Our depots and service vans now carry both a two-wheel hand truck and a platform cart, and there is room for only one.
We want one convertible hand truck that does both jobs, for our own drivers and for resale.

1. Volume is 3,000 a year. Parts and labour should cost no more than 140 euros a truck.
2. It must work upright on two wheels, level as a four-wheel cart, and inclined, standing by itself on four wheels. One person changes it over without tools.
3. It carries 350 kg spread over the level cart, and 250 kg upright or inclined.
4. Upright, drums and heavy cartons need a footing 150 to 210 mm deep. Our standard 600 x 400 mm crates, up to 100 kg, need support over their full 400 mm depth.
5. As a cart it is at most 1,350 mm long and passes a 650 mm opening with its wheels turned any way. The load surface is no higher than 330 mm, and the push handle is 850 to 1,100 mm up.
6. Inclined, the frame stands at 35 to 50 degrees to the floor.
7. It weighs no more than 23 kg, since one person lifts it into a van.
8. Any catch that holds a position takes 20 to 60 N to release, so that a knock doesn't open it and a gloved hand can.
9. Upright it crosses gravel and door sills; as a cart it mostly runs on hard floors. It is often left out in the rain.
10. Wheels, tyres and other wearing parts are standard sizes, changed with hand tools.
11. The maker is a general metalworking firm with turning, milling, sawing, presses, a brake, laser cutting, tube bending and welding. Its regular suppliers cover forgings, sand, gravity and pressure castings, extrusions, plastics and rubber, springs, timber, heat treatment, plating, painting and catalogue parts.

---

**What the truck has to survive**

1. The loads are 350 kg level, 250 kg upright or inclined, and 100 kg on the deep crate support. Level, half the load goes to each end: 3,430 N / 4 = 860 N a wheel. Upright and balanced, load and truck put about 1,320 N on each main wheel. I also take a 200 N push on the handle.

**One handle for three positions**

2. The handle's two legs carry swivel casters at their feet, and slide and swing in sleeves at the rear of the frame. The alternative is casters fixed under the deck and a separate push handle. Upright, those casters would stick out some 230 mm toward the user, a metre above the floor. With my layout the legs fold flat beside the rails.

3. The slide is 454 mm, ending where the handle's saddles meet the sleeves. As a cart the loop is 993 mm high. Upright, the two grips are about 1,140 mm from the floor.

**Wheels set the deck height**

4. Gravel asks for air tyres. A 400 mm tyre rolls better, but a deck above it breaks the 330 mm limit. I take 4.10/3.50-4 tyres, 260 mm across, and put the rails' top at 272 mm, so wide crates clear the tyres by 12 mm. The casters are 125 mm, enough for hard floors.

5. The axle is 15.9 mm bright C45. Upright it sees 1,320 N x 67 mm = 88 N m. Spring pins inside the brackets would need 3 mm holes: with a hole turned to the top, the section there is 268 mm³ and the stress 330 MPa. Mild steel would yield; drawn C45 holds above 400 MPa, but a sill's jolt could use that up. Clamp collars therefore keep the axle in place: undrilled, it sees 88 N m / 395 mm³ = 223 MPa.

**A frame that bolts together**

6. The rails are 38 x 25 mm channels in 6061-T6, open inward. Each spans 931 mm from axle to latch bar: 1,715 N x 931 / 8 = 200 N m, over 3,230 mm³ = 62 MPa, and about the same at the flange holes. Yield is 240 MPa. Steel tube of that size with a 1.5 mm wall would also carry it, but adds 1.2 kg and needs welding square. The channels also take solid inserts where bolts clamp.

7. Three cross members join the rails. The first lies low, so that the crate support can fold onto it below deck level.

**A short nose and a long one**

8. The nose is 460 mm wide and reaches 184 mm from the deck. I estimate about 150 MPa with 250 kg on its toe, still to be tested. A356 as cast yields near 90 MPa, so it is treated to T6, about 185 MPa. The cost aim rules out a pressure die this large at 3,000 a year; a gravity die does the job and allows the heat treatment.

9. Two M8 bolts a side, 46 mm apart, clamp nose lug, rail, insert and axle bracket. With the load on the toe, each sees 2,450 N x 203 / 2 / 46 = 5.4 kN, or 148 MPa of shear in its thread. Class 8.8, which the parts list must still name, yields near 370.

10. For crates, a bent 20 x 2.5 mm aluminium tube folds out against the nose and reaches 430 mm from the deck. A fixed nose that deep would not get under drums in tight stacks. Disc springs at its pivots give about 3 N m of friction against 1 N m of weight, so it stays where it is put.

**Holding the handle without trusting the knobs**

11. As a cart, notched lock plates on the rails sit on a 12 mm bar between the legs. The load passes 13 mm sideways from plate to leg bracket: 860 N x 13.4 = 11.5 N m, or 68 MPa. The bar is 28 mm behind the legs, within 7 mm of the trailing casters' contact, so the legs hardly bend while the cart is pushed. Pulled back, the casters turn round and touch the floor 63 mm from the bar: 860 N x 63 = 54 N m, or 69 MPa in the legs, against 355.

12. The sleeve pivots are 73 mm above that bar. A 200 N push 726 mm above the pivots becomes 1 kN at each notch. The legs, 28 x 1.5 mm S355 tube, see 87 MPa where they leave the sleeves.

13. Two knobs have pointed dogs that enter holes in the legs at both ends of the slide. A cone behind each dog presses the leg across its sleeve and takes out play. Inclined, each 5.5 mm dog carries about 610 N, or 26 MPa in shear.

14. Upright, the bar enters slotted catches at mid rail, and two sprung hooks close under it. One lever turns both hooks, against a spring at each. A single spring would give about 10 N at the lever, rising to 22 N over the 32 degrees of travel, and a knock could open it. Two, each wound 5 degrees further, to 32 degrees with the latch shut, give 2 x 12 = 24 N, rising to 2 x 24 = 48 N.

15. Inclined, two stays drop from the catches onto the bar, and a sprung keeper shuts it in. The legs then stand plumb, so the casters trail properly. Spring clips hold the stays up when they are folded.

**How it is made**

- Rails, cross members and inserts: extruded, sawn, drilled, anodised. One rail drilling serves both sides, and one solid section makes the inserts at both ends.
- Nose: gravity die-cast, treated to T6, lugs milled, then drilled and powder coated. Axle brackets: pressure die-cast, since they are small.
- Plates, catches, hooks and stays: laser-cut and bent with inside radii of at least the sheet's thickness, then zinc plated. Weldments are plated after welding.
- Legs and loop: tube, drilled and chromed; the loop is bent.
- Rims: drawn in halves with a well, so that tyres can be levered on. The halves are welded together and to a hub.
- Knobs and grips: moulded.
- Bought: casters with brakes, tyres, tubes, wheel bearings, axle collars, fasteners.

**Order of assembly**

1. Screw the cross members between the rails; slide in the PVC strips.
2. Fit the inserts, the latch and catches, then the stays with their keeper.
3. Bolt on the lock plates and stay clips; fit the grab tube and sleeves.
4. Join legs, latch bar and casters, and pass the legs up through the sleeves.
5. Fit splices, loop, saddles and knobs.
6. Bolt on nose, crate support and axle brackets.
7. Insert the axle through its inner washers and collars, clamp the collars, and fit the wheels and split pins.
8. Convert through all positions and check every catch.

**Check against the brief**

The model that follows still lacks a stiffer keeper spring, the longer frame, the nose bolts' class and the crate support's warning; all hold up its release, all but the frame for safety.

- Cost: not costed; parts and labour have to be priced against the 140 euros before release. The gravity die, shared sections, plates that fit either side and bought casters serve it.
- Three positions without tools: met. Effort and time are to be tested, as is the push that snaps the stays into their clips, which I estimate at 55 N, or 95 N dry.
- 350 kg level: met by calculation; casters carry about 93 kg each, rated 150.
- 250 kg upright and inclined: rails, axle, bolts and dogs hold by calculation; the nose is to be tested. The axle has the thinnest margin of the steel parts.
- Footing: met, 184 mm from the deck, or 160 in front of the corner haunches.
- Crate support: met, 430 mm from the deck, or 422 clear of the nose's wings. 100 kg centred 300 mm from its pivot gives 117 MPa against 240, but 237 on its very end. It is not a second nose: 250 kg would yield it beyond about 275 mm from its pivot, so the painter is to print "Crates only, max. 100 kg" on the front of its cross bar, under clear lacquer; this isn't in the model yet.
- Length: met, 1,223 mm.
- Width: met, 514 mm, or about 580 with casters and pedals turned outward.
- Load surface: met, 272 mm; 280 over the nose's wings and 296 at its corner haunches.
- Push handle: met, 993 mm.
- Inclined angle: missed, 31.5 degrees. Legs 42 mm longer would reach 35, but the catches move with the stroke and would run into the folded crate support, about 18 mm away. Frame and legs must therefore both grow, at the cost of size and mass; 127 mm of length and 107 mm of handle height are free, and the stays have to be worked out anew.
- Mass: met, 20.9 kg.
- Release force: missed at the keeper, whose spring gives only 1 to 2 N at its handle. It must be stiffer, as a knock could free an inclined load; the spring has to be worked out, and the keeper may then need a push to shut. The upright latch meets it by calculation, with 24 to 48 N at the lever, still to be measured. For the stay clips it isn't shown: they hold on a steeper slope than they snap in on, so that slope and the leaf's stiffness have to be worked out for 20 to 60 N.
- Gravel, sills and rain: to be tested.
- Standard wearing parts: met. A wheel comes off with one split pin, a caster with one bolt.

design.py (build123d, millimetres) builds the pieces and their assembly, and ends with product, the parts list, where each made piece names the folder of its shop programs. Its other words: bodies: what moves as one, the first standing still; joins: how the copies of a body hold; joints: a tree, each at 0 in the pose drawn; stops: copies that meet at the end of a range; rolls: how it runs on the floor; springs: their two ends; order: each copy with the way it comes from, and how far; show: about six seconds of the product at work; along: threaded on before the wire is fixed; bends: pressed aside as the other moves; carries: the load of its use; yearly: how many are made in a year; spec: the ratings, loads, sizes and flows of such a product. Part 1 of 2:

FILE: design.py
"""Convertible aluminium hand truck, in its platform position. X runs from the nose to the handle."""
from math import acos, asin, atan2, cos, degrees, hypot, radians, sin

from build123d import *


SIDES = (-1, 1)
PLATE, SHEET = 3, 2  # steel plates and channels; flanges are bent at an inside radius of their thickness
M5_HOLE, M6_HOLE, M8_HOLE, BAR_CHAMFER = 5.5, 6.6, 9, 1

# Frame
DECK = 272
RAIL_H, RAIL_W, RAIL_FLANGE = 38, 25, 3
RAIL_FROM, RAIL_TO, RAIL_Y = 28, 1115, 147
GROOVE, RAIL_WEB = 3, 4.5
RAIL_Z, INNER_Y, FLOOR_Y = DECK - RAIL_H / 2, RAIL_Y - RAIL_W, RAIL_Y - GROOVE - RAIL_WEB
CHANNEL_H = RAIL_H - 2 * RAIL_FLANGE
STRIP_W, STRIP_T, STRIP_SEEN, STRIP_TO = 16, 1.5, 13, 1005
MEMBER_H, MEMBER_WALL = CHANNEL_H - 0.4, 2
LOW_X, LOW_W, LOW_H = 408, 45, 13
MIDDLE_X, MIDDLE_W, END_W = 658, 60, 30
END_X = RAIL_TO - END_W / 2
PORT_IN, PORT_D, PORT_TAP, PORT_DRILL = 7, 4.2, 18, 24  # screw ports, tapped M5
LOW_SCREW_Y, LOW_END = (INNER_Y + FLOOR_Y) / 2 - 1, FLOOR_Y - 0.5
REINFORCEMENT_L = 110
FILLER_FROM, FILLER_TO = -70, 59

# Nose
NOSE_W, NOSE_TOP, NOSE_HEEL, NOSE_T, NOSE_R = 460, 184, -44, 9, 25
TOE_T, TAPER_FROM = 4, 160  # the toe is bevelled on the load face
HAUNCH = [(0, 16, 1), (5, 5, 0.2), (16, -0.6, -0.5)]  # from the load face: how far it stands over the wing, and inside the lug
WING_L, WING_T = 120, 7.5
WINDOW = [(31, 28, 16), (112, 28, 20), (186, 122, 24), (178, 146, 14), (22, 146, 14)]
RIB_FROM, RIB_TO, RIB_H, PIP_Y = 18, 154, 4, 100
LUG_T, LUG_STOCK, LUG_CUTTER = 5, 3, 18  # lugs, milled on both faces
NOSE_BOLTS = (62, 108)
DRAFT, WING_DRAFT = 3, 1
HOOP_D, HOOP_WALL, HOOP_R, HOOP_L, HOOP_TAIL, TAIL_POCKET = 20, 2.5, 45, 432, 10, 5
HOOP_X = NOSE_T + HOOP_D / 2
HOOP_Z = RAIL_Z - CHANNEL_H / 2 + LOW_H + HOOP_D / 2
PIN_D, PIN_COLLAR, PIN_L, PIN_THREAD, HINGE_T, HINGE_H, HINGE_JOGGLE = 8, 3, 35, 13, 4, 32, 4
HOOP_Y = INNER_Y - LUG_T - HINGE_JOGGLE - HINGE_T - PIN_COLLAR - HOOP_D / 2
DISC_T, DISC_H = 0.9, 1.05  # DIN 2093 A 16, 1.25 high when free: 800 N, and 3 N m of friction in the two pivots

# Axle and wheels
TYRE_R, TYRE_W, TREAD_DEPTH, TREAD_PITCHES = 130, 85, 5, 28
AXLE_X, AXLE_D, AXLE_GROUND, AXLE_HOLE, WHEEL_Y = 122, 16, 15.9, 16.25, 213  # ground to slip through bearings of 16 bore
BRACKET_T, BOSS_D, BOSS_H, BRACKET_RIB = 6, 29, 8, (-38, 92)
RIM_T, RIM_DISC, RIM_WELL, RIM_STEP, RIM_SEAT, RIM_HALF, RIM_R, RIM_LIP = 1.5, 34, 8, 17, 50.8, 28, 62.5, 34  # 4 inch bead seat, for tyres 4.10/3.50-4
VALVE_HOLE, VALVE_L, VALVE_ANGLE = 11.5, 30, 218  # rim hole for a TR13 valve
VALVE_AT, VALVE_LEAN = ((RIM_DISC + RIM_SEAT) / 2, 0, (RIM_WELL + RIM_STEP) / 2), degrees(atan2(RIM_STEP - RIM_WELL, RIM_SEAT - RIM_DISC))
BEARING_D, BEARING_W, BEARING_FLANGE, RING_D, SHIM_T = 35, 11, 1.5, 22, 2  # flanged wheel bearing 16 x 35 x 11
HUB_D, HUB_BORE, HUB_OUT = 42.4, BEARING_D - 0.04, 8  # 1 1/4 inch pipe; flanges and washers locate the bearings, the fit only turns them
HUB_IN = RAIL_Y + BRACKET_T + SHIM_T - WHEEL_Y
HUB_L = HUB_OUT - HUB_IN - 2 * BEARING_FLANGE
CROSS_PIN = 4
COLLAR_D, COLLAR_W, COLLAR_SLIT = 34, 13, 1.5  # clamp collar of 16 bore, closed on the axle
COLLAR_Y = RAIL_Y - BOSS_H - SHIM_T
SPLIT_PIN_Y = WHEEL_Y + HUB_OUT + SHIM_T + CROSS_PIN / 2 + 0.3
AXLE_END = 234

# Handle
LEG_X, LEG_Y, LEG_D, LEG_WALL, LEG_FOOT, LEG_TOP = 1025, 179, 28, 1.5, 148, 782
LOOP_TOP, LOOP_R = 979, 158
SPLICE_D, SPLICE_BORE, SPLICE_L = 24.6, 21, 64
SADDLE_H, SADDLE_FRONT, SADDLE_SCREW, LEG_PLAY = 64, 18, 18, 0.1
STUB_D, STUB_WALL, STUB_ANGLE, STUB_END = 22, 2, 17, 190
GRIP_D, GRIP_L, GRIP_BORE, GRIP_END, FINGER_PITCH = 30, 108, 20.2, 4, 21
STEM_BOLT_Z, STEM_HOLE, BAR_Z, BAR_BEHIND, BAR_D = 174, 8.2, 180, 28, 12
BRACKET_FOOT, BRACKET_TOP, BRACKET_BACK = 162, 196, 42.5  # the back stands clear of the bar's hole
EAR_Y = LEG_D / 2 + LEG_PLAY + SHEET
CASTER_R, CASTER_W, TRAIL, FORK_W, CROWN_D = 62.5, 34, 35, 45, 57
BRAKE_PIVOT, BRAKE_TURN = (48, 134), 15

# Sleeves and lock plates
SLEEVE_D, SLEEVE_WALL, SLEEVE_UP, SLEEVE_DOWN = 33.7, 2.6, 43, 47  # 1 inch pipe
TRUNNION_D, TRUNNION_HEAD, TRUNNION_HOLE, TRUNNION_THREAD = 15.9, 25, 16.25, 20
KNOB_Z, KNOB_D, KNOB_LOBES, KNOB_HEAD, KNOB_L, KNOB_WALL, KNOB_BOLT = 259, 64, 7, 20, 41, 3, 56
KNOB_THREAD, KNOB_PITCH, KNOB_SHANK, THREAD_L, NUT_H, NUT_PILOT = 10, 1.5, 9, 25, 8, 12.5  # weld nut DIN 929 M10
DOG_D, DOG_L, INDEX_D, INDEX_SEAT = 5.5, 4.5, 6.5, 8  # the seat is smaller than the thread's root
LOCK_BOLT, LOCK_FRONT, LOCK_FOOT, LOCK_FLANGE, LOCK_STOP = 38, -54, -93, 14, 36
LOCK_Y = RAIL_Y + SHEET + PLATE
GRAB_AT, GRAB_D, GRAB_WALL, GRAB_GROOVE, GRAB_RING = (72, -55), 25, 2, 23.9, 1.2  # groove for DIN 471 25
GRAB_END, GROOVE_Y = LOCK_Y + 5, LOCK_Y + 0.3
STROKE = LEG_TOP - SADDLE_H / 2 - RAIL_Z - SLEEVE_UP  # saddle on sleeve: here the upper index holes and the catches line up

# Catches, latch and stays, measured from the slot and the middle of the rail
CATCH_X = LEG_X - STROKE - (RAIL_Z - BAR_Z)
CATCH_BOLTS, CATCH_FRONT, CATCH_REAR, CATCH_HEEL, CATCH_FOOT, CATCH_FLANGE = (-17, 33), -32, 51, 42, -64, 32
SLOT_W = BAR_D + 1
SPACER_W, SPACER_H, SPACER_WALL, SPACER_FROM, SPACER_TO = 40, 30, 3, -38, 50
LATCH_AT, LATCH_D, JOURNAL_D, LATCH_TURN, HOOK_Y = (-16, -47), 8, 6, 32, 122.5
LEVER_W, LEVER_ROOT, LEVER_L = 56, 40, 48
WIRE, COIL_R, COILS, COIL_PITCH, SPRING_LEG, SPRING_ARM, SPRING_TIP, SPRING_SLOPE = 2.2, 6.3, 5.5, 2.4, 14, 11, 10, 25
SPRING_Y = RAIL_Y - WIRE
STAY_AT, STAY_W, STAY_H, STAY_L, TIE_AT, TIE_D = (43, -29), 25, 20, 412, (418, -25), 8
STAY_X, STAY_Z = CATCH_X + STAY_AT[0], RAIL_Z + STAY_AT[1]
STAY_NOTCH = 491  # stands the legs plumb in the inclined position
STRAP_X, STRAP_W, ROD_Y, ROD_D, ROD_R, ROD_DROP = 71, 30, 80, 8, 12, 33
STAY_SLOTS = [(103, 52), (179, 8), (323, 28)]
WASHER_T, STAY_Y, STAY_PLAY = 1.6, 128.5, 1
STAY_OUT = STAY_Y + STAY_W / 2
BUSH_D, BUSH_WALL, BUSH_L = 10, 1.5, RAIL_Y - STAY_OUT + STAY_W + STAY_PLAY
KEEPER_AT, KEEPER_D, KEEPER_ARM, KEEPER_TURN, PAWL_Y = (STAY_NOTCH + 2, 1), 6, 42, 28, STAY_OUT - PLATE - 1.5
KEEPER_WIRE, KEEPER_COIL, KEEPER_COILS, KEEPER_PITCH, KEEPER_LEG, KEEPER_REACH, KEEPER_TIP = 1, 4.2, 6, 1.2, 48, 10, 9  # its spring
E_GROOVE, E_T = 4, 0.7  # DIN 6799 4
CLIP_W, CLIP_T, CLIP_R, CLIP_CATCH, CLIP_LEDGE, CLIP_PRESS = 18, 0.8, 3.2, 6, -10, 0.8
CLIP_RAMP, CLIP_FLARE = (14, -76), (11, -55)  # its lead-in, as lengths and angles


def polar(radius, angle):
    return radius * cos(radians(angle)), radius * sin(radians(angle))


def heading(point):
    return degrees(atan2(point[1], point[0]))


def turned(point, angle):
    return polar(hypot(*point), heading(point) + angle)


def outline(*corners):
    """A face from corners (x, y) or (x, y, radius)."""
    with BuildSketch() as face:
        Polygon(*[c[:2] for c in corners], align=None)
        for x, y, radius in (c for c in corners if len(c) == 3):
            fillet(face.vertices().sort_by_distance((x, y, 0))[0], radius)
    return face.sketch


def both_ways(*corners):
    """The corners, and their mirror images in the x axis."""
    return [*corners, *[(c[0], -c[1], *c[2:]) for c in reversed(corners)]]


def bent_section(t, radius, *points):
    """A sheet t thick, lying to the left of the points, bent at that inside radius."""
    ways = [(Vector(b) - Vector(a)).normalized() for a, b in zip(points, points[1:])]
    near, far = [], []
    for point, a, b in zip(points, ways[:1] + ways, ways + ways[-1:]):
        turn, back = a.cross(b).Z, Vector(point) + Vector(0, 0, t).cross(a + b) / (1 + a.dot(b))
        near.append((*point, radius + t * (turn > 0)) if a != b else point)
        far.append((back.X, back.Y, radius + t * (turn < 0)) if a != b else (back.X, back.Y))
    return outline(*near, *reversed(far))


def angle_section(height, t=PLATE):
    """A flange bent up from a plate; the origin is the outer corner."""
    return outline((0, 0, 2 * t), (3 * t, 0), (3 * t, t), (t, t, t), (t, height), (0, height))


def channel_section(width, height, t):
    """A bent channel, its back on the y axis."""
    return outline(*both_ways((0, width / 2, 2 * t), (height, width / 2), (height, width / 2 - t), (t, width / 2 - t, t)))


def drill(plane, diameter, *points):
    """Holes right through the part in hand, square to the plane."""
    with BuildSketch(plane) as holes:
        with Locations(*points):
            Circle(diameter / 2)
    extrude(holes.sketch, amount=2 * LEG_Y + LEG_D, both=True, mode=Mode.SUBTRACT)


def tube(outside, bore, start, end):
    """A tube or bar along Z."""
    with BuildPart() as part:
        with BuildSketch(Plane.XY.offset(start)):
            Circle(outside / 2)
            if bore:
                Circle(bore / 2, mode=Mode.SUBTRACT)
        extrude(amount=end - start)
    return part.part


def revolved(*corners):
    """A turned shape from corners (radius, z)."""
    with BuildPart() as part:
        with BuildSketch(Plane.XZ):
            add(outline(*corners))
        revolve(axis=Axis.Z)
    return part.part


# ---------------------------------------------------------------- frame

RAIL_HOLES = [(M8_HOLE, NOSE_BOLTS), (M6_HOLE, [CATCH_X + x for x in CATCH_BOLTS]),
              (M6_HOLE, (LEG_X - LOCK_BOLT, LEG_X + LOCK_BOLT)), (TRUNNION_HOLE, (LEG_X,))]
STRIP_HOLES = [(diameter, x) for diameter, places in RAIL_HOLES for x in places if x < STRIP_TO]
PORTS = [x + way * (width / 2 - PORT_IN) for x, width in ((MIDDLE_X, MIDDLE_W), (END_X, END_W)) for way in SIDES]
SINK_D = 11.2  # for ISO 10642 M5


def rail_section():
    top, slot, seen, floor = RAIL_H / 2, STRIP_W / 2 + 0.3, STRIP_SEEN / 2, GROOVE + RAIL_WEB
    lip = GROOVE - STRIP_T - 0.3
    return outline(*both_ways(
        (GROOVE, slot), (lip, slot), (lip, seen), (0, seen, 0.5), (0, slot + 2, 0.5), (GROOVE, slot + 3, 0.5), (GROOVE, top - 4.5, 0.5),
        (0, top - 3.5, 0.5), (0, top, 1), (RAIL_W, top, 1), (RAIL_W, CHANNEL_H / 2, 0.5), (floor, CHANNEL_H / 2, 0.5)))


def make_side_rail():
    with BuildPart() as rail:
        with BuildSketch(Plane.YZ.offset(RAIL_FROM)):
            add(rail_section())
        extrude(amount=RAIL_TO - RAIL_FROM)
        for diameter, places in RAIL_HOLES:
            drill(Plane.XZ, diameter, *[(x, 0) for x in places])
        drill(Plane.XY, M5_HOLE, (LOW_X, RAIL_Y - LOW_SCREW_Y))  # in both flanges, so that one rail serves both sides
        with Locations(Plane.XZ.offset(-GROOVE)), Locations(*[(x, 0) for x in PORTS]):
            CounterSinkHole(M5_HOLE / 2, SINK_D / 2, depth=2 * RAIL_WEB, counter_sink_angle=90)
    return rail.part


def make_rail_strip():
    with BuildPart() as strip:
        with BuildSketch(Plane.YZ.offset(RAIL_FROM)):
            RectangleRounded(STRIP_T, STRIP_W, 0.5)
        extrude(amount=STRIP_TO - RAIL_FROM)
        for diameter, x in STRIP_HOLES:
            drill(Plane.XZ, diameter, (x, 0))
    return strip.part


def low_section():
    with BuildSketch() as section:
        RectangleRounded(LOW_W, LOW_H, 1)
        RectangleRounded(7, LOW_H - 2 * MEMBER_WALL, 1, mode=Mode.SUBTRACT)
        with GridLocations(LOW_W / 2 + 3.5, 0, 2, 1):
            RectangleRounded(LOW_W / 2 - 3.5 - 2 * MEMBER_WALL, LOW_H - 2 * MEMBER_WALL, 1, mode=Mode.SUBTRACT)
    return section.sketch


def make_low_member():
    with BuildPart() as member:
        with BuildSketch():
            add(low_section())
        extrude(amount=LOW_END, both=True)
        drill(Plane.XZ, M5_HOLE, (0, -LOW_SCREW_Y), (0, LOW_SCREW_Y))
    return member.part


def member_section(width):
    with BuildSketch() as section:
        RectangleRounded(width, MEMBER_H, 1.5)
        RectangleRounded(width - 2 * MEMBER_WALL, MEMBER_H - 2 * MEMBER_WALL, 1, mode=Mode.SUBTRACT)
        with PolarLocations(width / 2 - PORT_IN, 2):
            Circle(PORT_D / 2 + MEMBER_WALL + 0.4)
            Rectangle(PORT_IN - 1, MEMBER_WALL + 1, align=(Align.MIN, Align.CENTER))
            Circle(PORT_D / 2, mode=Mode.SUBTRACT)
            Rectangle(PORT_IN - 2, PORT_D / 2, align=(Align.MAX, Align.CENTER), mode=Mode.SUBTRACT)
    return section.sketch


def make_cross_member(width):
    with BuildPart() as member:
        with BuildSketch():
            add(member_section(width))
        extrude(amount=FLOOR_Y, both=True)
        with Locations(Plane.XY.offset(FLOOR_Y), (-Plane.XY).offset(FLOOR_Y)), GridLocations(width - 2 * PORT_IN, 0, 2, 1):
            Hole(5 / 2, depth=PORT_TAP)
    return member.part


def make_middle_member():
    return make_cross_member(MIDDLE_W)


def make_end_member():
    return make_cross_member(END_W)


def insert_section():
    """A solid bar that fills the rail, so that bolts clamp through metal."""
    return outline(*both_ways((FLOOR_Y - INNER_Y, MEMBER_H / 2, 1), (0, MEMBER_H / 2, 1)))


def make_insert(start, end, holes):
    with BuildPart() as insert:
        with BuildSketch(Plane.YZ.offset(start)):
            add(insert_section())
        extrude(amount=end - start)
        for diameter, x in holes:
            drill(Plane.XZ, diameter, (x, 0))
    return insert.part


REINFORCEMENT_HOLES = [(M8_HOLE, x) for x in NOSE_BOLTS]
FILLER_HOLES = [(M6_HOLE, -LOCK_BOLT), (TRUNNION_HOLE, 0), (M6_HOLE, LOCK_BOLT)]


def make_reinforcement():
    return make_insert(RAIL_FROM, RAIL_FROM + REINFORCEMENT_L, REINFORCEMENT_HOLES)


def make_lock_filler():
    """Carries the trunnion's inner end and the lock screws' nuts."""
    return make_insert(FILLER_FROM, FILLER_TO, FILLER_HOLES)


def spacer_section():
    with BuildSketch() as section:
        RectangleRounded(SPACER_W, SPACER_H, 1.5)
        RectangleRounded(SPACER_W - 2 * SPACER_WALL, SPACER_H - 2 * SPACER_WALL, 1, mode=Mode.SUBTRACT)
        with GridLocations(0, M6_HOLE + 1.5 * SPACER_WALL, 1, 2):  # webs that take the screws' clamp
            Rectangle(SPACER_W, SPACER_WALL)
    return section.sketch


def make_catch_spacer():
    with BuildPart() as spacer:
        with BuildSketch(Plane.YZ.offset(SPACER_FROM)):
            add(spacer_section())
        extrude(amount=SPACER_TO - SPACER_FROM)
        drill(Plane.XZ, M6_HOLE, *[(x, 0) for x in CATCH_BOLTS])
    return spacer.part


# ---------------------------------------------------------------- nose

def make_nose_casting():
    """A gravity die casting. Origin: the middle of the sole, at deck height."""
    half, outer, inner = NOSE_W / 2, INNER_Y + LUG_STOCK, INNER_Y - LUG_T - LUG_STOCK
    with BuildPart() as nose:
        with BuildSketch(Plane.YZ):
            right = [(outer + 1, NOSE_HEEL, 5), (half - 14, -2.5, 5), (half, -2.5, 2), (half, NOSE_TOP, NOSE_R)]
            add(outline(*right, *[(-y, z, r) for y, z, r in reversed(right)]))
        extrude(amount=NOSE_T, taper=DRAFT)
        for side in SIDES:
            with BuildSketch(Plane.YZ):
                add(outline(*[(side * y, z, r) for y, z, r in WINDOW[::side]]))
            extrude(amount=NOSE_T, taper=-DRAFT, dir=(1, 0, 0), mode=Mode.SUBTRACT)
        # Each wing and its lug are one wall
        foot = NOSE_HEEL + 2.5
        for side in SIDES:
            wall = [(inner, foot, 3), (outer, foot, 3), (outer, 0, 2), (half - 2.5, 0, 3), (half - 2.5, WING_T, 3), (inner, WING_T, 9)]
            with BuildSketch(Plane.YZ.offset(NOSE_T)):
                add(outline(*[(side * y, z, r) for y, z, r in wall]))
            extrude(amount=WING_L - NOSE_T, taper=WING_DRAFT)
        back = nose.faces().filter_by(Axis.X).filter_by_position(Axis.X, NOSE_T - 0.1, NOSE_T + 0.1)
        fillet([e for w in back.wires() if w.bounding_box().max.Z < WINDOW[0][1] for e in w.edges()], 1.2)
        # Haunches lead the load from the sole into the lugs
        for side in SIDES:
            for x, rise, swell in HAUNCH:
                haunch = [(inner - swell, foot + 1, 2), (outer - 1, foot + 1, 2), (outer - 1, 1, 2), (half - 5, 1, 1), (half - 5, WING_T + rise / 3, 1),
                          (RAIL_Y, WING_T + rise, 30), (inner - swell, WING_T + rise, 9)]
                with BuildSketch(Plane.YZ.offset(NOSE_T + x)):
                    add(outline(*[(side * y, z, r) for y, z, r in haunch]))
            loft()
        # Pockets in which the extension's ends turn
        with BuildSketch(Plane.YZ.offset(NOSE_T)):
            with Locations((-HOOP_Y, HOOP_Z - DECK), (HOOP_Y, HOOP_Z - DECK)):
                RectangleRounded(HOOP_D + 4, HOOP_D + 8, 5)
        extrude(amount=TAIL_POCKET, dir=(-1, 0, 0), taper=10, mode=Mode.SUBTRACT)
        fillet(nose.edges(Select.LAST).group_by(Axis.X)[0], 1.5)
        with BuildSketch(Plane.XZ):
            add(outline((NOSE_T, TAPER_FROM), (NOSE_T, NOSE_TOP), (TOE_T, NOSE_TOP)))
        extrude(amount=NOSE_W, both=True, mode=Mode.SUBTRACT)
        # Ribs under the sole; the middle one fades, so that the toe reaches the floor
        with BuildSketch(Plane.YZ):
            add(outline((-11, RIB_FROM, 6), (11, RIB_FROM, 6), (7, RIB_TO, 6), (-7, RIB_TO, 6)))
        extrude(amount=RIB_H, dir=(-1, 0, 0), taper=45)
        with BuildSketch(Plane.XZ):
            add(outline((-RIB_H, RIB_FROM), (-0.6, RIB_TO), (-RIB_H, RIB_TO)))
        extrude(amount=NOSE_W, both=True, mode=Mode.SUBTRACT)
        with BuildSketch(Plane.YZ):
            bead = [(PIP_Y - 3.5, foot + 7, 2), (PIP_Y - 3.5, -3, 3), (PIP_Y + 3.5, -3, 3), (PIP_Y + 3.5, foot, 5)]
            add(outline(*bead, *[(-y, z, r) for y, z, r in reversed(bead)]))
        extrude(amount=1.5, dir=(-1, 0, 0), taper=45)
    return nose.part


def make_nose_plate():
    with BuildPart() as nose:
        add(make_nose_casting())
        with BuildSketch():
            for y in LUG_CUTS:
                with Locations(((RAIL_FROM + WING_L) / 2, y)):
                    SlotCenterToCenter(WING_L - RAIL_FROM, LUG_CUTTER)
        extrude(amount=NOSE_HEEL, mode=Mode.SUBTRACT)
        drill(Plane.XZ, M8_HOLE, *[(x, RAIL_Z - DECK) for x in NOSE_BOLTS])
    return nose.part


LUG_CUTS = [side * y for side in SIDES for y in (INNER_Y + LUG_CUTTER / 2, INNER_Y - LUG_T - LUG_CUTTER / 2)]
BRACKET_BOLTS = [(x - AXLE_X, RAIL_Z - TYRE_R) for x in NOSE_BOLTS]

def make_bracket_casting():
    """Origin: the axle, on the face that lies on the rail; Z points outward."""
    front, top = RAIL_FROM + 4 - AXLE_X, DECK - 2 - TYRE_R
    with BuildPart() as bracket:
        with BuildSketch(Plane.XY.offset(BRACKET_T)):
            add(outline((front, top, 4), (front, top - RAIL_H, 8), (-2, -32, 19), (28, 6, 19), (8, 55, 60), (14, top - RAIL_H, 20), (14, top, 4)))
        extrude(amount=BRACKET_T, dir=(0, 0, -1), taper=DRAFT)
        for station, width, height in ((10, 8, BOSS_H - 1), (hypot(*BRACKET_RIB), 7, 2)):  # a rib runs from the boss toward the rail
            with BuildSketch(Plane(polar(station, heading(BRACKET_RIB)), (0, 0, -1), (*BRACKET_RIB, 0))):
                add(outline(*both_ways((height, width / 4, 1.5), (-1, width / 2))))
        loft()
        fillet(bracket.faces().filter_by(Axis.Z).filter_by_position(Axis.Z, -0.1, 0.1)[0].inner_wires().edges().filter_by(lambda e: e.length > BOSS_D), 1)
        add(revolved((0, -BOSS_H), (BOSS_D / 2 - 0.4, -BOSS_H), (BOSS_D / 2, 0, 3), (BOSS_D / 2 + 3, 0), (BOSS_D / 2 + 3, 1), (0, 1)))
        with BuildSketch(Plane.XY.offset(BRACKET_T)):
            Circle(AXLE_D / 2 - 0.9)
        extrude(amount=BRACKET_T + BOSS_H, dir=(0, 0, -1), taper=-DRAFT, mode=Mode.SUBTRACT)
    return bracket.part


def make_left_axle_bracket():
    with BuildPart() as bracket:
        add(make_bracket_casting())
        drill(Plane.XY, AXLE_HOLE, (0, 0))
        drill(Plane.XY, M8_HOLE, *BRACKET_BOLTS)
    return bracket.part


def make_right_axle_bracket():
    return mirror(make_left_axle_bracket(), Plane.XY)


HINGE_HOLES = [(M8_HOLE, x, 0) for x in NOSE_BOLTS] + [(PIN_D + 0.2, HOOP_X, side * (HOOP_Z - RAIL_Z)) for side in SIDES]


def make_hinge_blank():
    """Joggled in, clear of the lug's root"""
    with BuildPart() as plate:
        with BuildSketch():
            add(bent_section(HINGE_T, 1.5 * HINGE_T, (NOSE_T + 1.5, HINGE_JOGGLE), (RAIL_FROM + 2, HINGE_JOGGLE), (NOSE_BOLTS[0] - 12, 0), (WING_L, 0)))
        extrude(amount=HINGE_H / 2, both=True)
        ends = plate.edges().filter_by(Axis.Y).group_by(Axis.X)
        fillet(ends[0] + ends[-1], 4)
    return plate.part


def make_hinge_plate():
    """With two holes for the pin, one plate serves both sides"""
    with BuildPart() as plate:
        add(make_hinge_blank())
        for diameter, x, z in HINGE_HOLES:
            drill(Plane.XZ, diameter, (x, z))
    return plate.part


PIN_PROFILE = [(PIN_D / 2 - 0.8, PIN_L), (PIN_D / 2, PIN_L - 0.8), (PIN_D / 2, 0), (8, 0), (8, -PIN_COLLAR),
               (PIN_D / 2, -PIN_COLLAR), (PIN_D / 2, 1 - PIN_COLLAR - HINGE_T)]


def make_hinge_pin():
    """Threaded M8 at its tip, plug welded into the hinge plate"""
    return revolved((0, PIN_L), *PIN_PROFILE, (0, PIN_PROFILE[-1][1]))


def make_bow(half, start, top, radius, diameter, wall):
    """A tube bent to a U in the YZ plane."""
    with BuildPart() as bow:
        with BuildLine(Plane.YZ) as path:
            FilletPolyline((-half, start), (-half, top), (half, top), (half, start), radius=radius)
        with BuildSketch(Plane.XY.offset(start)):
            with Locations((0, -half)):
                Circle(diameter / 2)
                Circle(diameter / 2 - wall, mode=Mode.SUBTRACT)
        sweep(path=path.wire())
    return bow.part


HOOP_HOLE = 8.2


def make_extension():
    with BuildPart() as hoop:
        add(make_bow(HOOP_Y, -HOOP_TAIL, HOOP_L, HOOP_R, HOOP_D, HOOP_WALL))
        drill(Plane.XZ, HOOP_HOLE, (0, 0))
    return hoop.part


# ---------------------------------------------------------------- axle and wheels

def make_bar(diameter, end):
    return revolved(*both_ways((0, end), (diameter / 2 - BAR_CHAMFER, end), (diameter / 2, end - BAR_CHAMFER)))


def make_axle():
    """Split pins keep the wheels on; clamp collars inside the brackets make both of them share a side load, and need no holes where the axle bends most."""
    with BuildPart() as axle:
        add(make_bar(AXLE_GROUND, AXLE_END))
        drill(Plane.YZ, CROSS_PIN, *[(0, side * SPLIT_PIN_Y) for side in SIDES])
    return axle.part


def make_axle_collar():
    """A bought collar, slit on one side; its own screw clamps it on the axle"""
    screw = make_socket_screw([(0, -12), (2.5, -12), (2.5, 0), (4.25, 0), (4.25, 5), (0, 5)], 4, 5)
    with BuildPart() as collar:
        add(tube(COLLAR_D, AXLE_GROUND, 0, COLLAR_W))
        with Locations((0, COLLAR_D / 2, COLLAR_W / 2)):
            Box(COLLAR_SLIT, COLLAR_D, 2 * COLLAR_W, mode=Mode.SUBTRACT)
        with Locations(Location((5, 12.5, COLLAR_W / 2), (0, 90, 0))):
            Cylinder(4.5, COLLAR_D, align=(Align.CENTER, Align.CENTER, Align.MIN), mode=Mode.SUBTRACT)
            add(screw)
    return collar.part


def rim_section(start):
    """Half a rim, from the radius start outward: the disc, the well that takes the bead while the tyre is levered on, its cone, the bead seat and the flange."""
    return bent_section(RIM_T, 2 * RIM_T, (start, 0), (RIM_DISC, 0), (RIM_DISC, RIM_WELL), (RIM_SEAT, RIM_STEP),
                        (RIM_SEAT, RIM_HALF), (RIM_R, RIM_HALF), (RIM_R, RIM_LIP))


def make_inner_rim():
    with BuildPart() as rim:
        with BuildSketch(Plane.XZ):
            add(rim_section(HUB_D / 2 + 0.1))
        revolve(axis=Axis.Z)
    return rim.part


def make_outer_rim():
    with BuildPart() as rim:
        add(make_inner_rim())
        with Locations(Location(VALVE_AT, (0, -VALVE_LEAN, 0))):
            Cylinder(VALVE_HOLE / 2, 4 * RIM_T, mode=Mode.SUBTRACT)
    return rim.part


def make_hub():
    seat, out = HUB_BORE / 2, HUB_D / 2
    return revolved(*both_ways((seat, HUB_L / 2 - 0.5), (seat + 0.5, HUB_L / 2), (out - 0.5, HUB_L / 2), (out, HUB_L / 2 - 0.5)))


def make_bearing_inner_ring():
    return revolved((AXLE_D / 2, 0), (RING_D / 2, 0), (RING_D / 2, 3), (RING_D / 2 - 1, BEARING_W / 2), (RING_D / 2, BEARING_W - 3), (RING_D / 2, BEARING_W), (AXLE_D / 2, BEARING_W))


def make_bearing_outer_ring():
    r, out = RING_D / 2 + 0.05, BEARING_D / 2
    return revolved((out + 1.5, 0), (out + 1.5, BEARING_FLANGE), (out, BEARING_FLANGE), (out, BEARING_W), (r + 1, BEARING_W),
                    (r, BEARING_W - 3), (r - 1, BEARING_W / 2), (r, 3), (r + 1, 0))


def make_tyre():
    base, side, bead = TYRE_R - TREAD_DEPTH, TYRE_W / 2, RIM_HALF - 8
    rows = [(0, [(base - 2, 1.5), (TYRE_R, 1.5), (TYRE_R - 1.5, 17), (base - 3, 17)]),
            (0.5, [(base - 3, 20), (TYRE_R - 2, 20), (TYRE_R - 5, 31), (base - 6, 29)]),
            (0.35, [(base - 7, 32), (TYRE_R - 6, 34), (base - 5, side - 2.5), (base - 17, side), (base - 19, side - 4)])]
    with BuildPart() as tyre:
        with BuildSketch(Plane.XZ):
            add(outline((base, 0), *both_ways((base - 2, 22, 40), (base - 9, side - 2, 20), (88, side + 1, 40), (RIM_R + 2, RIM_HALF + 4, 8), (RIM_R, RIM_HALF),
                        (RIM_SEAT, RIM_HALF, 3), (RIM_SEAT, bead), (RIM_R, bead), (88, side - 5, 20), (base - 8, side - 8, 14))))
            with Locations(*both_ways((102, side - 0.8))):  # a bead round each sidewall
                Circle(1.3)
        revolve(axis=Axis.Z)
        blocks = []
        for way in SIDES:
            for shift, corners in rows:
                section = Plane.XZ * outline(*[(c[0], way * c[1], *c[2:]) for c in corners]).face()
                block = Solid.revolve(section, 0.7 * 360 / TREAD_PITCHES, Axis.Z)
                blocks += [block.rotate(Axis.Z, (k + shift + way / 4) * 360 / TREAD_PITCHES) for k in range(TREAD_PITCHES)]
        add(blocks)
    return tyre.part


def make_inner_tube():
    """Its valve stands out through the outer rim."""
    with BuildPart() as inner:
        with BuildSketch(Plane.XZ) as section:
            add(outline(*both_ways((RIM_DISC, RIM_WELL, 4), (RIM_SEAT, RIM_STEP, 4), (RIM_SEAT + 9, RIM_STEP + 1, 6), (88, 35, 20), (TYRE_R - TREAD_DEPTH - 8, 31, 16))))
            offset(section.sketch_local, -1.2, mode=Mode.SUBTRACT)
        revolve(axis=Axis.Z)
        with Locations(Location(VALVE_AT, (0, -VALVE_LEAN, 0))):
            stem = VALVE_HOLE / 2 - 0.1
            add(revolved((0, -1), (stem, -1), (stem, 6), (3.85, 16), (3.85, 20), (4.6, 20), (4.6, VALVE_L, 1.5), (0, VALVE_L)))
            Cylinder(1.5, 20, mode=Mode.SUBTRACT)
    return inner.part


def make_split_pin():
    with BuildPart() as pin:
        add(tube(CROSS_PIN - 0.3, 0, -13, 11))
        with Locations(Location((0, 0, 13), (0, 90, 0))):
            Torus(2.6, 1)
        with BuildSketch(Plane.YZ):
            add(outline((0, -8.3), (-5, -12), (-4, -13.5), (0, -10.5), (4, -13.5), (5, -12)))
        extrude(amount=1.2, both=True)
    return pin.part


# ---------------------------------------------------------------- catches, latch, stays

def catch_face():
    """The side of a catch: a slot for the latch bar, flared toward the way it swings in."""
    top = RAIL_H / 2
    with BuildSketch() as face:
        add(outline((CATCH_FRONT, top, 6), (CATCH_FRONT, CATCH_FOOT), (-SLOT_W / 2, CATCH_FOOT), (-SLOT_W / 2, -BAR_BEHIND), (SLOT_W / 2, -BAR_BEHIND),
                    (SLOT_W / 2 + 4, CATCH_FOOT + 10), (SLOT_W / 2 + 4, CATCH_FOOT), (CATCH_HEEL, CATCH_FOOT), (CATCH_HEEL, STAY_AT[1] - 12, 3),
                    (CATCH_REAR, STAY_AT[1] - 7, 5), (CATCH_REAR, top, 8)))
        with Locations((0, -BAR_BEHIND)):
            Circle(SLOT_W / 2, mode=Mode.SUBTRACT)
        with Locations(*[(x, 0) for x in CATCH_BOLTS]):
            Circle(M6_HOLE / 2, mode=Mode.SUBTRACT)
        with Locations((LATCH_AT[0], -BAR_BEHIND - 3)):
            Circle(2.5, mode=Mode.SUBTRACT)
    return face.sketch


def make_left_catch():
    """Z points outward; both legs have a foot, bent in under the rail."""
    with BuildPart() as catch:
        with BuildSketch():
            add(catch_face())
            with Locations(LATCH_AT, STAY_AT):
                Circle(JOURNAL_D / 2 + 0.15, mode=Mode.SUBTRACT)
            split(bisect_by=Plane.XZ.offset(-CATCH_FOOT - 2 * PLATE), keep=Keep.BOTTOM)
        extrude(amount=PLATE)
        for start, end in ((CATCH_FRONT, -SLOT_W / 2), (SLOT_W / 2 + 4, CATCH_HEEL)):
            with BuildSketch(Plane((end, CATCH_FOOT, PLATE), (0, 1, 0), (-1, 0, 0))):
                add(angle_section(CATCH_FLANGE))
            extrude(amount=end - start)
    return catch.part


def make_right_catch():
    return mirror(make_left_catch(), Plane.XY)


def make_inner_catch():
    with BuildPart() as catch:
        with BuildSketch():
            add(catch_face())
            with Locations(LATCH_AT):  # the latch shaft goes in through this notch
                SlotCenterPoint((-LATCH_AT[0] / 2, 0), (0, 0), LATCH_D + 1, mode=Mode.SUBTRACT)
        extrude(amount=PLATE)
    return catch.part


SHOULDER_Y, LATCH_END = RAIL_Y - 0.5, RAIL_Y + PLATE + 1
LATCH_DROP = LATCH_AT[1] - CATCH_FOOT - PLATE


def make_latch_shaft():
    return revolved(*both_ways((0, LATCH_END), (JOURNAL_D / 2 - 0.4, LATCH_END), (JOURNAL_D / 2, LATCH_END - 0.4), (JOURNAL_D / 2, SHOULDER_Y), (LATCH_D / 2, SHOULDER_Y)))


SPRING_EYE = turned((COIL_R, SPRING_ARM), SPRING_SLOPE - 90 + 360 * COILS)


def make_latch_hook():
    """Its tip stands under the latch bar, square to the shaft; a finger stops it on the rail, a heel on the catch's foot"""
    reach = hypot(LATCH_AT[0], BAR_BEHIND + LATCH_AT[1]) - BAR_D / 2 - 0.8
    rail = -RAIL_H / 2 - LATCH_AT[1]
    heel = [turned((x, -LATCH_DROP), -LATCH_TURN) for x in (-13, -7)]
    with BuildPart() as hook:
        with BuildSketch():
            with BuildLine():
                RadiusArc(polar(reach, 35), polar(reach, 80), -reach)
                Polyline(polar(reach, 80), (-8, 16), (-12, rail), (-18, rail), *heel, (0, -8.5), (6.5, -5), polar(reach, 35))
            make_face()
            Circle(LATCH_D / 2 + 0.1, mode=Mode.SUBTRACT)
            with Locations(turned(SPRING_EYE, degrees((PLATE - WIRE) / 2 / hypot(*SPRING_EYE)))):  # the spring's tip bears on one side
                Circle(PLATE / 2, mode=Mode.SUBTRACT)
        extrude(amount=PLATE)
    return hook.part


def make_release_lever():
    """Welded on top of the latch shaft"""
    with BuildPart() as lever:
        with BuildSketch():
            add(outline(*both_ways((-LEVER_L, LEVER_W / 2, 10), (6, LEVER_ROOT / 2, 2))))
        extrude(amount=PLATE)
    return lever.part


def make_torsion_spring(wire, radius, coils, pitch, leg, arm, tip):
    """A straight leg, the coils, and an arm whose tip is bent along their axis."""
    with BuildPart() as spring:
        with BuildLine() as path:
            coil = Helix(pitch, coils * pitch, radius, lefthand=True)
            Line((radius, leg), coil @ 0)
            corner = coil @ 1 + polar(arm, -90 - 360 * coils)
            FilletPolyline(coil @ 1, corner, corner + (0, 0, tip), radius=2 * wire)
        with BuildSketch(Plane((radius, leg), z_dir=(0, -1, 0))):
            Circle(wire / 2)
        sweep(path=path.wire(), transition=Transition.TRANSFORMED)
    return spring.part


LATCH_SPRING = WIRE, COIL_R, COILS, COIL_PITCH, SPRING_LEG, SPRING_ARM, SPRING_TIP


def make_latch_spring():
    """On the latch shaft: its leg lies on the catch's foot, its tip stands in the hook. Drawn as fitted, wound 32 degrees from its free shape"""
    return make_torsion_spring(*LATCH_SPRING)


def make_right_latch_spring():
    return mirror(make_latch_spring(), Plane.XY)


def make_stay():
    """A channel, open upward; origin at its pivot."""
    half = STAY_H / 2
    with BuildPart() as stay:
        with BuildSketch(Plane((-half, 0, -half), (0, 0, 1), (1, 0, 0))):
            add(channel_section(STAY_W, STAY_H, SHEET))
        extrude(amount=STAY_L + half)
        with BuildSketch(Plane.XZ):
            add(outline((-half + 0.5, -half), (STAY_L, -half), (STAY_L, half), (-half + 0.5, half, half)))
            Circle(BUSH_D / 2 + 0.15, mode=Mode.SUBTRACT)
            for x, length in STAY_SLOTS:
                with Locations((x, 4)):
                    SlotOverall(length, 5, mode=Mode.SUBTRACT)
        extrude(amount=STAY_W, both=True, mode=Mode.INTERSECT)
    return stay.part


def make_stay_spacer():
    """Screwed fast to the catch; the stay turns freely on it"""
    return tube(BUSH_D, BUSH_D - 2 * BUSH_WALL, 0, BUSH_L)


HOOKED = (STAY_NOTCH, -(STAY_H + BAR_D) / 2)  # the latch bar in the inclined position
HANDLE_AT = polar(KEEPER_ARM, 180 + KEEPER_TURN)  # from the keeper's pivot
KEEPER_SPRING = KEEPER_WIRE, KEEPER_COIL, KEEPER_COILS, KEEPER_PITCH, KEEPER_LEG, KEEPER_REACH, KEEPER_TIP
KEEPER_SLOPE = 90 - KEEPER_TURN + degrees(asin((KEEPER_COIL + (KEEPER_D + KEEPER_WIRE) / 2) / KEEPER_ARM))  # the spring's leg lies on the handle
KEEPER_EYE = turned((KEEPER_COIL, KEEPER_REACH), -KEEPER_SLOPE)


def make_stay_hook():
    """Origin at the stay's pivot. Behind the tie: a mouth that stops the keeper both ways, the notch for the latch bar,
    a toe that stands over that bar in the platform position, and a ledge for the clip"""
    near, far, seat = STAY_NOTCH - SLOT_W / 2, STAY_NOTCH + SLOT_W / 2, -STAY_H / 2
    (x, z), top = KEEPER_AT, STAY_H / 2 - 1
    shut, lifted, mouth = z + HANDLE_AT[1] - KEEPER_D / 2, z + KEEPER_D / 2, x - KEEPER_ARM
    sole, clip = BAR_Z + BAR_D / 2 + 2 - STAY_Z, LEG_X + LOCK_BOLT - STAY_X
    toe, tail = clip - CLIP_W / 2 - 1.5, clip + CLIP_W / 2
    with BuildPart() as hook:
        with BuildSketch():
            add(outline((STAY_L - 28, 7, 3), (STAY_L - 28, -8, 5), (TIE_AT[0] - 8, -34, 8), (mouth, -41, 30), (near - 6, -41, 2), (near, seat - 18, 6), (near, seat, 6),
                        (far, seat, 6), (far, seat - 18, 6), (far + 5, sole, 2), (toe, sole, 1), (toe, CLIP_LEDGE, 1), (tail, CLIP_LEDGE, 1), (tail, 0, 3), (x + 15, top, 10),
                        (mouth - 2, top, 2), (mouth - 2, lifted, 1), (mouth + 4, lifted, 2), (x + HANDLE_AT[0] + 5, shut, 2), (TIE_AT[0] + 10, shut, 4), (TIE_AT[0] - 1, 7, 8)))
            with Locations(TIE_AT):
                Circle(TIE_D / 2 + 0.1, mode=Mode.SUBTRACT)
            with Locations(KEEPER_AT):
                Circle(KEEPER_D / 2 + 0.15, mode=Mode.SUBTRACT)
                with Locations(turned(KEEPER_EYE, degrees((PLATE - KEEPER_WIRE) / 2 / hypot(*KEEPER_EYE)))):  # the spring's tip bears on one side
                    Circle(PLATE / 2, mode=Mode.SUBTRACT)
        extrude(amount=PLATE)
    return hook.part


def make_keeper_pawl():
    """Origin at its pivot. The latch bar pushes its ramp aside, and its nose shuts under the bar; a pull on the nose shuts it harder"""
    x, z = (a - b for a, b in zip(HOOKED, KEEPER_AT))
    throat, nose = x - BAR_D / 2 - 1, z - BAR_D / 2 - 0.5
    with BuildPart() as pawl:
        with BuildSketch():
            with Locations(Vector(HANDLE_AT) / 2):
                SlotCenterToCenter(KEEPER_ARM, KEEPER_D + 7, rotation=KEEPER_TURN)
            add(outline((throat, -5), (throat - 17, -14), (throat - 1, nose - 18, 2), (x + 5.5, nose, 1), (throat, nose, 2)))
            Circle(KEEPER_D / 2 + 0.15, mode=Mode.SUBTRACT)
            with Locations(HANDLE_AT):
                Circle(KEEPER_D / 2 + 0.1, mode=Mode.SUBTRACT)
        extrude(amount=PLATE)
    return pawl.part


TIE_END = STAY_OUT + PLATE + 2


def make_keeper_handle():
    """Joins the pawls; lifting it frees the latch bar and raises the stays"""
    return make_bar(KEEPER_D, TIE_END)


KEEPER_SPRING_Y = PAWL_Y - KEEPER_WIRE - KEEPER_COILS * KEEPER_PITCH
E_CLIPS = (KEEPER_SPRING_Y - KEEPER_WIRE - E_T, PAWL_Y + PLATE + 0.3)  # they hold the spring and one pawl between them


def make_keeper_pin():
    with BuildPart() as pin:
        add(make_bar(KEEPER_D, TIE_END))
        for z in E_CLIPS:
            add(tube(KEEPER_D, E_GROOVE, z, z + E_T + 0.1), mode=Mode.SUBTRACT)
    return pin.part


def make_keeper_spring():
    """On the keeper's pin: its leg presses the handle down, its tip stands in the stay's hook"""
    return make_torsion_spring(*KEEPER_SPRING)


def make_stay_clip():
    """A leaf under the rear lock nut. Its knee snaps under the hook's ledge, and holds the folded stays up"""
    edge = Vector(INNER_Y - STAY_OUT, STAY_AT[1] + CLIP_LEDGE + CLIP_PRESS)
    down = Vector(polar(1, 210))
    root, knee = edge + down * (edge.X / -down.X), edge + down * CLIP_CATCH
    ramp = knee + polar(*CLIP_RAMP)
    path = [(0, 9), *[(p.X, p.Y) for p in (root, knee, ramp, ramp + polar(*CLIP_FLARE))]]
    with BuildPart() as clip:
        with BuildSketch(Plane.YZ):
            add(bent_section(CLIP_T, CLIP_R, *path))
        extrude(amount=CLIP_W / 2, both=True)
        ends = clip.edges().filter_by(lambda e: e.length < CLIP_T + 0.01).sort_by(Axis.Z)
        fillet(ends[:2] + ends[-2:], 3)
        drill(Plane.XZ, M6_HOLE, (0, 0))
    return clip.part


def make_stay_tie():
    return make_bar(TIE_D, TIE_END)


def make_stay_strap():
    with BuildPart() as strap:
        with BuildSketch():
            RectangleRounded(STRAP_W, 2 * STAY_Y + STAY_W / 2, 3)
        extrude(amount=PLATE)
    return strap.part


ROD_L = TIE_AT[0] + (TIE_D + ROD_D) / 2 - STRAP_X + STRAP_W / 4


def make_stay_rod():
    """Braces the stays from strap to tie, and is the hand-hold for folding them out."""
    with BuildPart() as rod:
        with BuildLine(Plane.XZ) as path:
            FilletPolyline((0, 0), (ROD_L, 0), (ROD_L, -ROD_DROP), radius=ROD_R)
        with BuildSketch(Plane.YZ):
            Circle(ROD_D / 2)
        sweep(path=path.wire())
    return rod.part

# ---------------------------------------------------------------- lock plates and sleeves

def make_lock_pad():
    with BuildPart() as pad:
        with BuildSketch():
            add(outline(*both_ways((FILLER_FROM - 2, 17, 16), (FILLER_TO - 4, 17, 8))))
            for diameter, x in FILLER_HOLES:
                with Locations((x, 0)):
                    Circle(diameter / 2 + 0.1, mode=Mode.SUBTRACT)
        extrude(amount=SHEET)
    return pad.part

def make_left_lock_plate():
    """Origin: the sleeve's pivot; Z points outward. The edge of the top flange stops the sleeve square to the deck; a ramp leads the latch bar into its notch."""
    top, front, stop = SLEEVE_D / 2 + 0.8 + PLATE, LOCK_FRONT + 2 * PLATE, -SLEEVE_D / 2
    bar, notch = BAR_Z - RAIL_Z, BAR_D / 2 + 0.2
    rear, corner = GRAB_AT[0] + 21, top - 3 * PLATE
    with BuildPart() as plate:
        with BuildSketch():
            add(outline((front, LOCK_FOOT), (-2, LOCK_FOOT, 10), (BAR_BEHIND - notch, bar - 8, 3), (BAR_BEHIND - notch, bar - 0.2), (BAR_BEHIND + notch, bar - 0.2),
                        (BAR_BEHIND + notch, bar - 10, 5), (BAR_BEHIND + notch + 5, LOCK_FOOT, 4), (rear, GRAB_AT[1] - 17, 20), (rear, GRAB_AT[1] + 17, 20),
                        (FILLER_TO - 4, -26, 10), (FILLER_TO - 4, top - 2, 8), (stop + 4, top - 2, 2), (stop + 4, corner, 1.5),
                        (front + 4, corner), (front + 4, corner - 4, 1.5), (front, corner - 4)))
            with Locations((BAR_BEHIND, bar - 0.2)):
                Circle(notch, mode=Mode.SUBTRACT)
            for diameter, x in FILLER_HOLES:
                with Locations((x, 0)):
                    Circle(diameter / 2, mode=Mode.SUBTRACT)
            with Locations(GRAB_AT):
                Circle(GRAB_D / 2 + 0.15, mode=Mode.SUBTRACT)
        extrude(amount=PLATE)
        with BuildSketch(Plane((LOCK_FRONT, corner - 4, 0), (1, 0, 0), (0, -1, 0))):
            add(angle_section(LOCK_FLANGE))
        extrude(amount=corner - 4 - LOCK_FOOT)
        with BuildSketch(Plane((stop, top, 0), (0, -1, 0), (-1, 0, 0))):
            add(angle_section(LOCK_STOP))
        extrude(amount=stop - front - 4)
        fillet(plate.edges().filter_by(Axis.Y).group_by(Axis.Z)[-1].sort_by(Axis.X)[0], 20)
        drill(Plane.XY, M6_HOLE, (-LOCK_BOLT, 0))
    return plate.part


def make_right_lock_plate():
    return mirror(make_left_lock_plate(), Plane.XY)


def make_grab_tube():
    out, bore, groove = GRAB_D / 2, GRAB_D / 2 - GRAB_WALL, GROOVE_Y + GRAB_RING + 0.1
    return revolved(*both_ways((bore, GRAB_END), (out - 0.5, GRAB_END), (out, GRAB_END - 0.5), (out, groove), (GRAB_GROOVE / 2, groove), (GRAB_GROOVE / 2, GROOVE_Y), (out, GROOVE_Y)))


def make_retaining_ring():
    with BuildPart() as ring:
        with BuildSketch():
            with Locations((0, -0.6)):
                Circle(GRAB_GROOVE / 2 + 2.4)
            with Locations((0, GRAB_GROOVE / 2 + 1.5)):
                RectangleRounded(11, 5.5, 2)
            Circle(GRAB_GROOVE / 2, mode=Mode.SUBTRACT)
            Rectangle(2, GRAB_D, align=(Align.CENTER, Align.MIN), mode=Mode.SUBTRACT)
            with Locations((-3.2, GRAB_GROOVE / 2 + 2), (3.2, GRAB_GROOVE / 2 + 2)):
                Circle(1, mode=Mode.SUBTRACT)
        extrude(amount=GRAB_RING)
    return ring.part


def make_sleeve():
    """Origin: its pivot; the knob stands on +Y."""
    with BuildPart() as sleeve:
        add(tube(SLEEVE_D, SLEEVE_D - 2 * SLEEVE_WALL, -SLEEVE_DOWN, SLEEVE_UP))
        with Locations(Location((0, SLEEVE_D / 2, KNOB_Z - RAIL_Z), (-90, 0, 0))):
            Hole(NUT_PILOT / 2, depth=SLEEVE_D / 4)
    return sleeve.part


TRUNNION_PLAY = 0.3  # at each end
TRUNNION_SEAT = LEG_Y - LOCK_Y - TRUNNION_PLAY  # from the sleeve's axis to the face that runs on the lock plate
TRUNNION_SHANK = LOCK_Y - INNER_Y + 2 * TRUNNION_PLAY
TRUNNION_TIP = TRUNNION_SHANK + TRUNNION_THREAD
TRUNNION_BACK, RELIEF_D, RELIEF_W, RELIEF_FROM = -17, 9.4, 3, TRUNNION_SHANK + 2  # a land before the relief centres the washer
TRUNNION_PROFILE = [(5, TRUNNION_TIP), (6, TRUNNION_TIP - 1), (6, TRUNNION_SHANK), (TRUNNION_D / 2, TRUNNION_SHANK), (TRUNNION_D / 2, 0),
                    (TRUNNION_HEAD / 2, 0), (TRUNNION_HEAD / 2, TRUNNION_BACK)]


def make_trunnion():
    """Threaded M12 at its tip; its head is coped to the sleeve"""
    with BuildPart() as trunnion:
        add(revolved((0, TRUNNION_TIP), *TRUNNION_PROFILE, (0, TRUNNION_BACK)))
        add(tube(TRUNNION_D, RELIEF_D, RELIEF_FROM, RELIEF_FROM + RELIEF_W), mode=Mode.SUBTRACT)
        drill(Plane.XZ, SLEEVE_D, (0, -TRUNNION_SEAT))
    return trunnion.part


KNOB_FLATS, KNOB_HEX = 13, 5
KNOB_TOP = KNOB_HEX + KNOB_WALL  # over the face under the bolt's head, which is the origin


def knob_point(d):
    """From the tip up to the diameter d; the cone has the seat's diameter at the leg's surface."""
    tip, cone = -KNOB_BOLT - DOG_L, -KNOB_BOLT - INDEX_SEAT / 2
    return [(0, tip), (DOG_D / 2 - 1, tip), (DOG_D / 2, tip + 1.5), (DOG_D / 2, cone + DOG_D / 2), (d / 2, cone + d / 2)]


def make_knob_bolt():
    """Its pointed dog finds a hole in the leg; the plain cone behind it seats in the countersink and presses the leg across the sleeve"""
    end = THREAD_L - KNOB_BOLT
    with BuildPart() as bolt:
        add(hexagon(KNOB_FLATS, KNOB_HEX))
        add(revolved(*knob_point(KNOB_THREAD), (KNOB_THREAD / 2, end), (KNOB_SHANK / 2, end), (KNOB_SHANK / 2, 0), (0, 0)))
    return bolt.part


def make_knob():
    rim, foot = KNOB_TOP - KNOB_HEAD, KNOB_TOP - KNOB_L
    with BuildPart() as knob:
        with BuildSketch(Plane.XY.offset(rim)) as lobes:
            Circle(KNOB_D / 2)
            with PolarLocations(KNOB_D / 2 + 6, KNOB_LOBES, 180 / KNOB_LOBES):
                Circle(12, mode=Mode.SUBTRACT)
            fillet(lobes.vertices(), 6)
        extrude(amount=KNOB_HEAD)
        draft(knob.faces().filter_by(GeomType.CYLINDER), Plane.XY.offset(rim), 2)
        fillet(knob.edges().group_by(Axis.Z)[-1], 4)
        add(revolved((4, KNOB_TOP), (5, KNOB_TOP - 0.8), (21, KNOB_TOP - 0.8), (23, KNOB_TOP)), mode=Mode.SUBTRACT)
        add(revolved((0, foot), (7, foot), (7.6, rim), (0, rim)))
        with BuildPart(mode=Mode.PRIVATE) as pocket:  # each lobe is cored from behind
            with BuildSketch(Plane.XY.offset(rim)):
                add(outline(*both_ways((8, 2.7, 1.2), (21, 9, 2), (KNOB_D / 2 - KNOB_WALL + 0.5, 3.5, 3))))
            extrude(amount=KNOB_HEAD - KNOB_WALL, dir=(0, 0, 1))
            draft(pocket.faces().filter_by(Axis.Z, reverse=True), Plane.XY.offset(rim), 1)
            add(revolved((0, -2.5), (10, -2.5), (10.5, KNOB_TOP), (0, KNOB_TOP)), mode=Mode.SUBTRACT)  # a wall round the bolt's head
        with PolarLocations(0, KNOB_LOBES):
            add(pocket.part, mode=Mode.SUBTRACT)
        add(make_knob_bolt(), mode=Mode.SUBTRACT)
    return knob.part


# ---------------------------------------------------------------- handle

LEG_HOLES = [(STEM_HOLE, STEM_BOLT_Z - LEG_FOOT), (M6_HOLE, LEG_TOP - SADDLE_SCREW - LEG_FOOT)]
INDEX_HOLES = (KNOB_Z - LEG_FOOT, KNOB_Z + STROKE - LEG_FOOT)  # for the knob's dog, in the outer wall


def make_leg():
    with BuildPart() as leg:
        add(tube(LEG_D, LEG_D - 2 * LEG_WALL, 0, LEG_TOP - LEG_FOOT))
        for diameter, z in LEG_HOLES:
            drill(Plane.XZ, diameter, (0, z))
        with Locations(*[across(0, LEG_D / 2, z, 1) for z in INDEX_HOLES]):
            CounterSinkHole(INDEX_D / 2, INDEX_SEAT / 2, depth=LEG_D / 4, counter_sink_angle=90)
    return leg.part


def make_loop():
    with BuildPart() as loop:
        add(make_bow(LEG_Y, 0, LOOP_TOP - LEG_TOP, LOOP_R, LEG_D, LEG_WALL))
        drill(Plane.XZ, M6_HOLE, (0, SADDLE_SCREW))
    return loop.part


def make_splice():
    """Joins leg and loop inside the saddle"""
    with BuildPart() as splice:
        add(revolved(*both_ways((SPLICE_BORE / 2, SPLICE_L / 2), (SPLICE_D / 2 - 0.8, SPLICE_L / 2), (SPLICE_D / 2, SPLICE_L / 2 - 2.5))))
        drill(Plane.XZ, M6_HOLE, (0, -SADDLE_SCREW), (0, SADDLE_SCREW))
    return splice.part


SADDLE_R = LEG_D / 2 + LEG_PLAY + SHEET


def make_saddle_blank():
    inside = SADDLE_R - SHEET
    with BuildPart() as saddle:
        with BuildSketch():
            with BuildLine():
                for r in (SADDLE_R, inside):
                    ThreePointArc((0, -r), (r, 0), (0, r))
                for side in SIDES:
                    Polyline((0, side * SADDLE_R), (-SADDLE_FRONT, side * SADDLE_R), (-SADDLE_FRONT, side * inside), (0, side * inside))
            make_face()
        extrude(amount=SADDLE_H / 2, both=True)
        fillet(saddle.edges().filter_by(Axis.Y).group_by(Axis.X)[0], 2)
    return saddle.part


def make_saddle():
    with BuildPart() as saddle:
        add(make_saddle_blank())
        drill(Plane.XZ, M6_HOLE, (0, -SADDLE_SCREW), (0, SADDLE_SCREW))
    return saddle.part
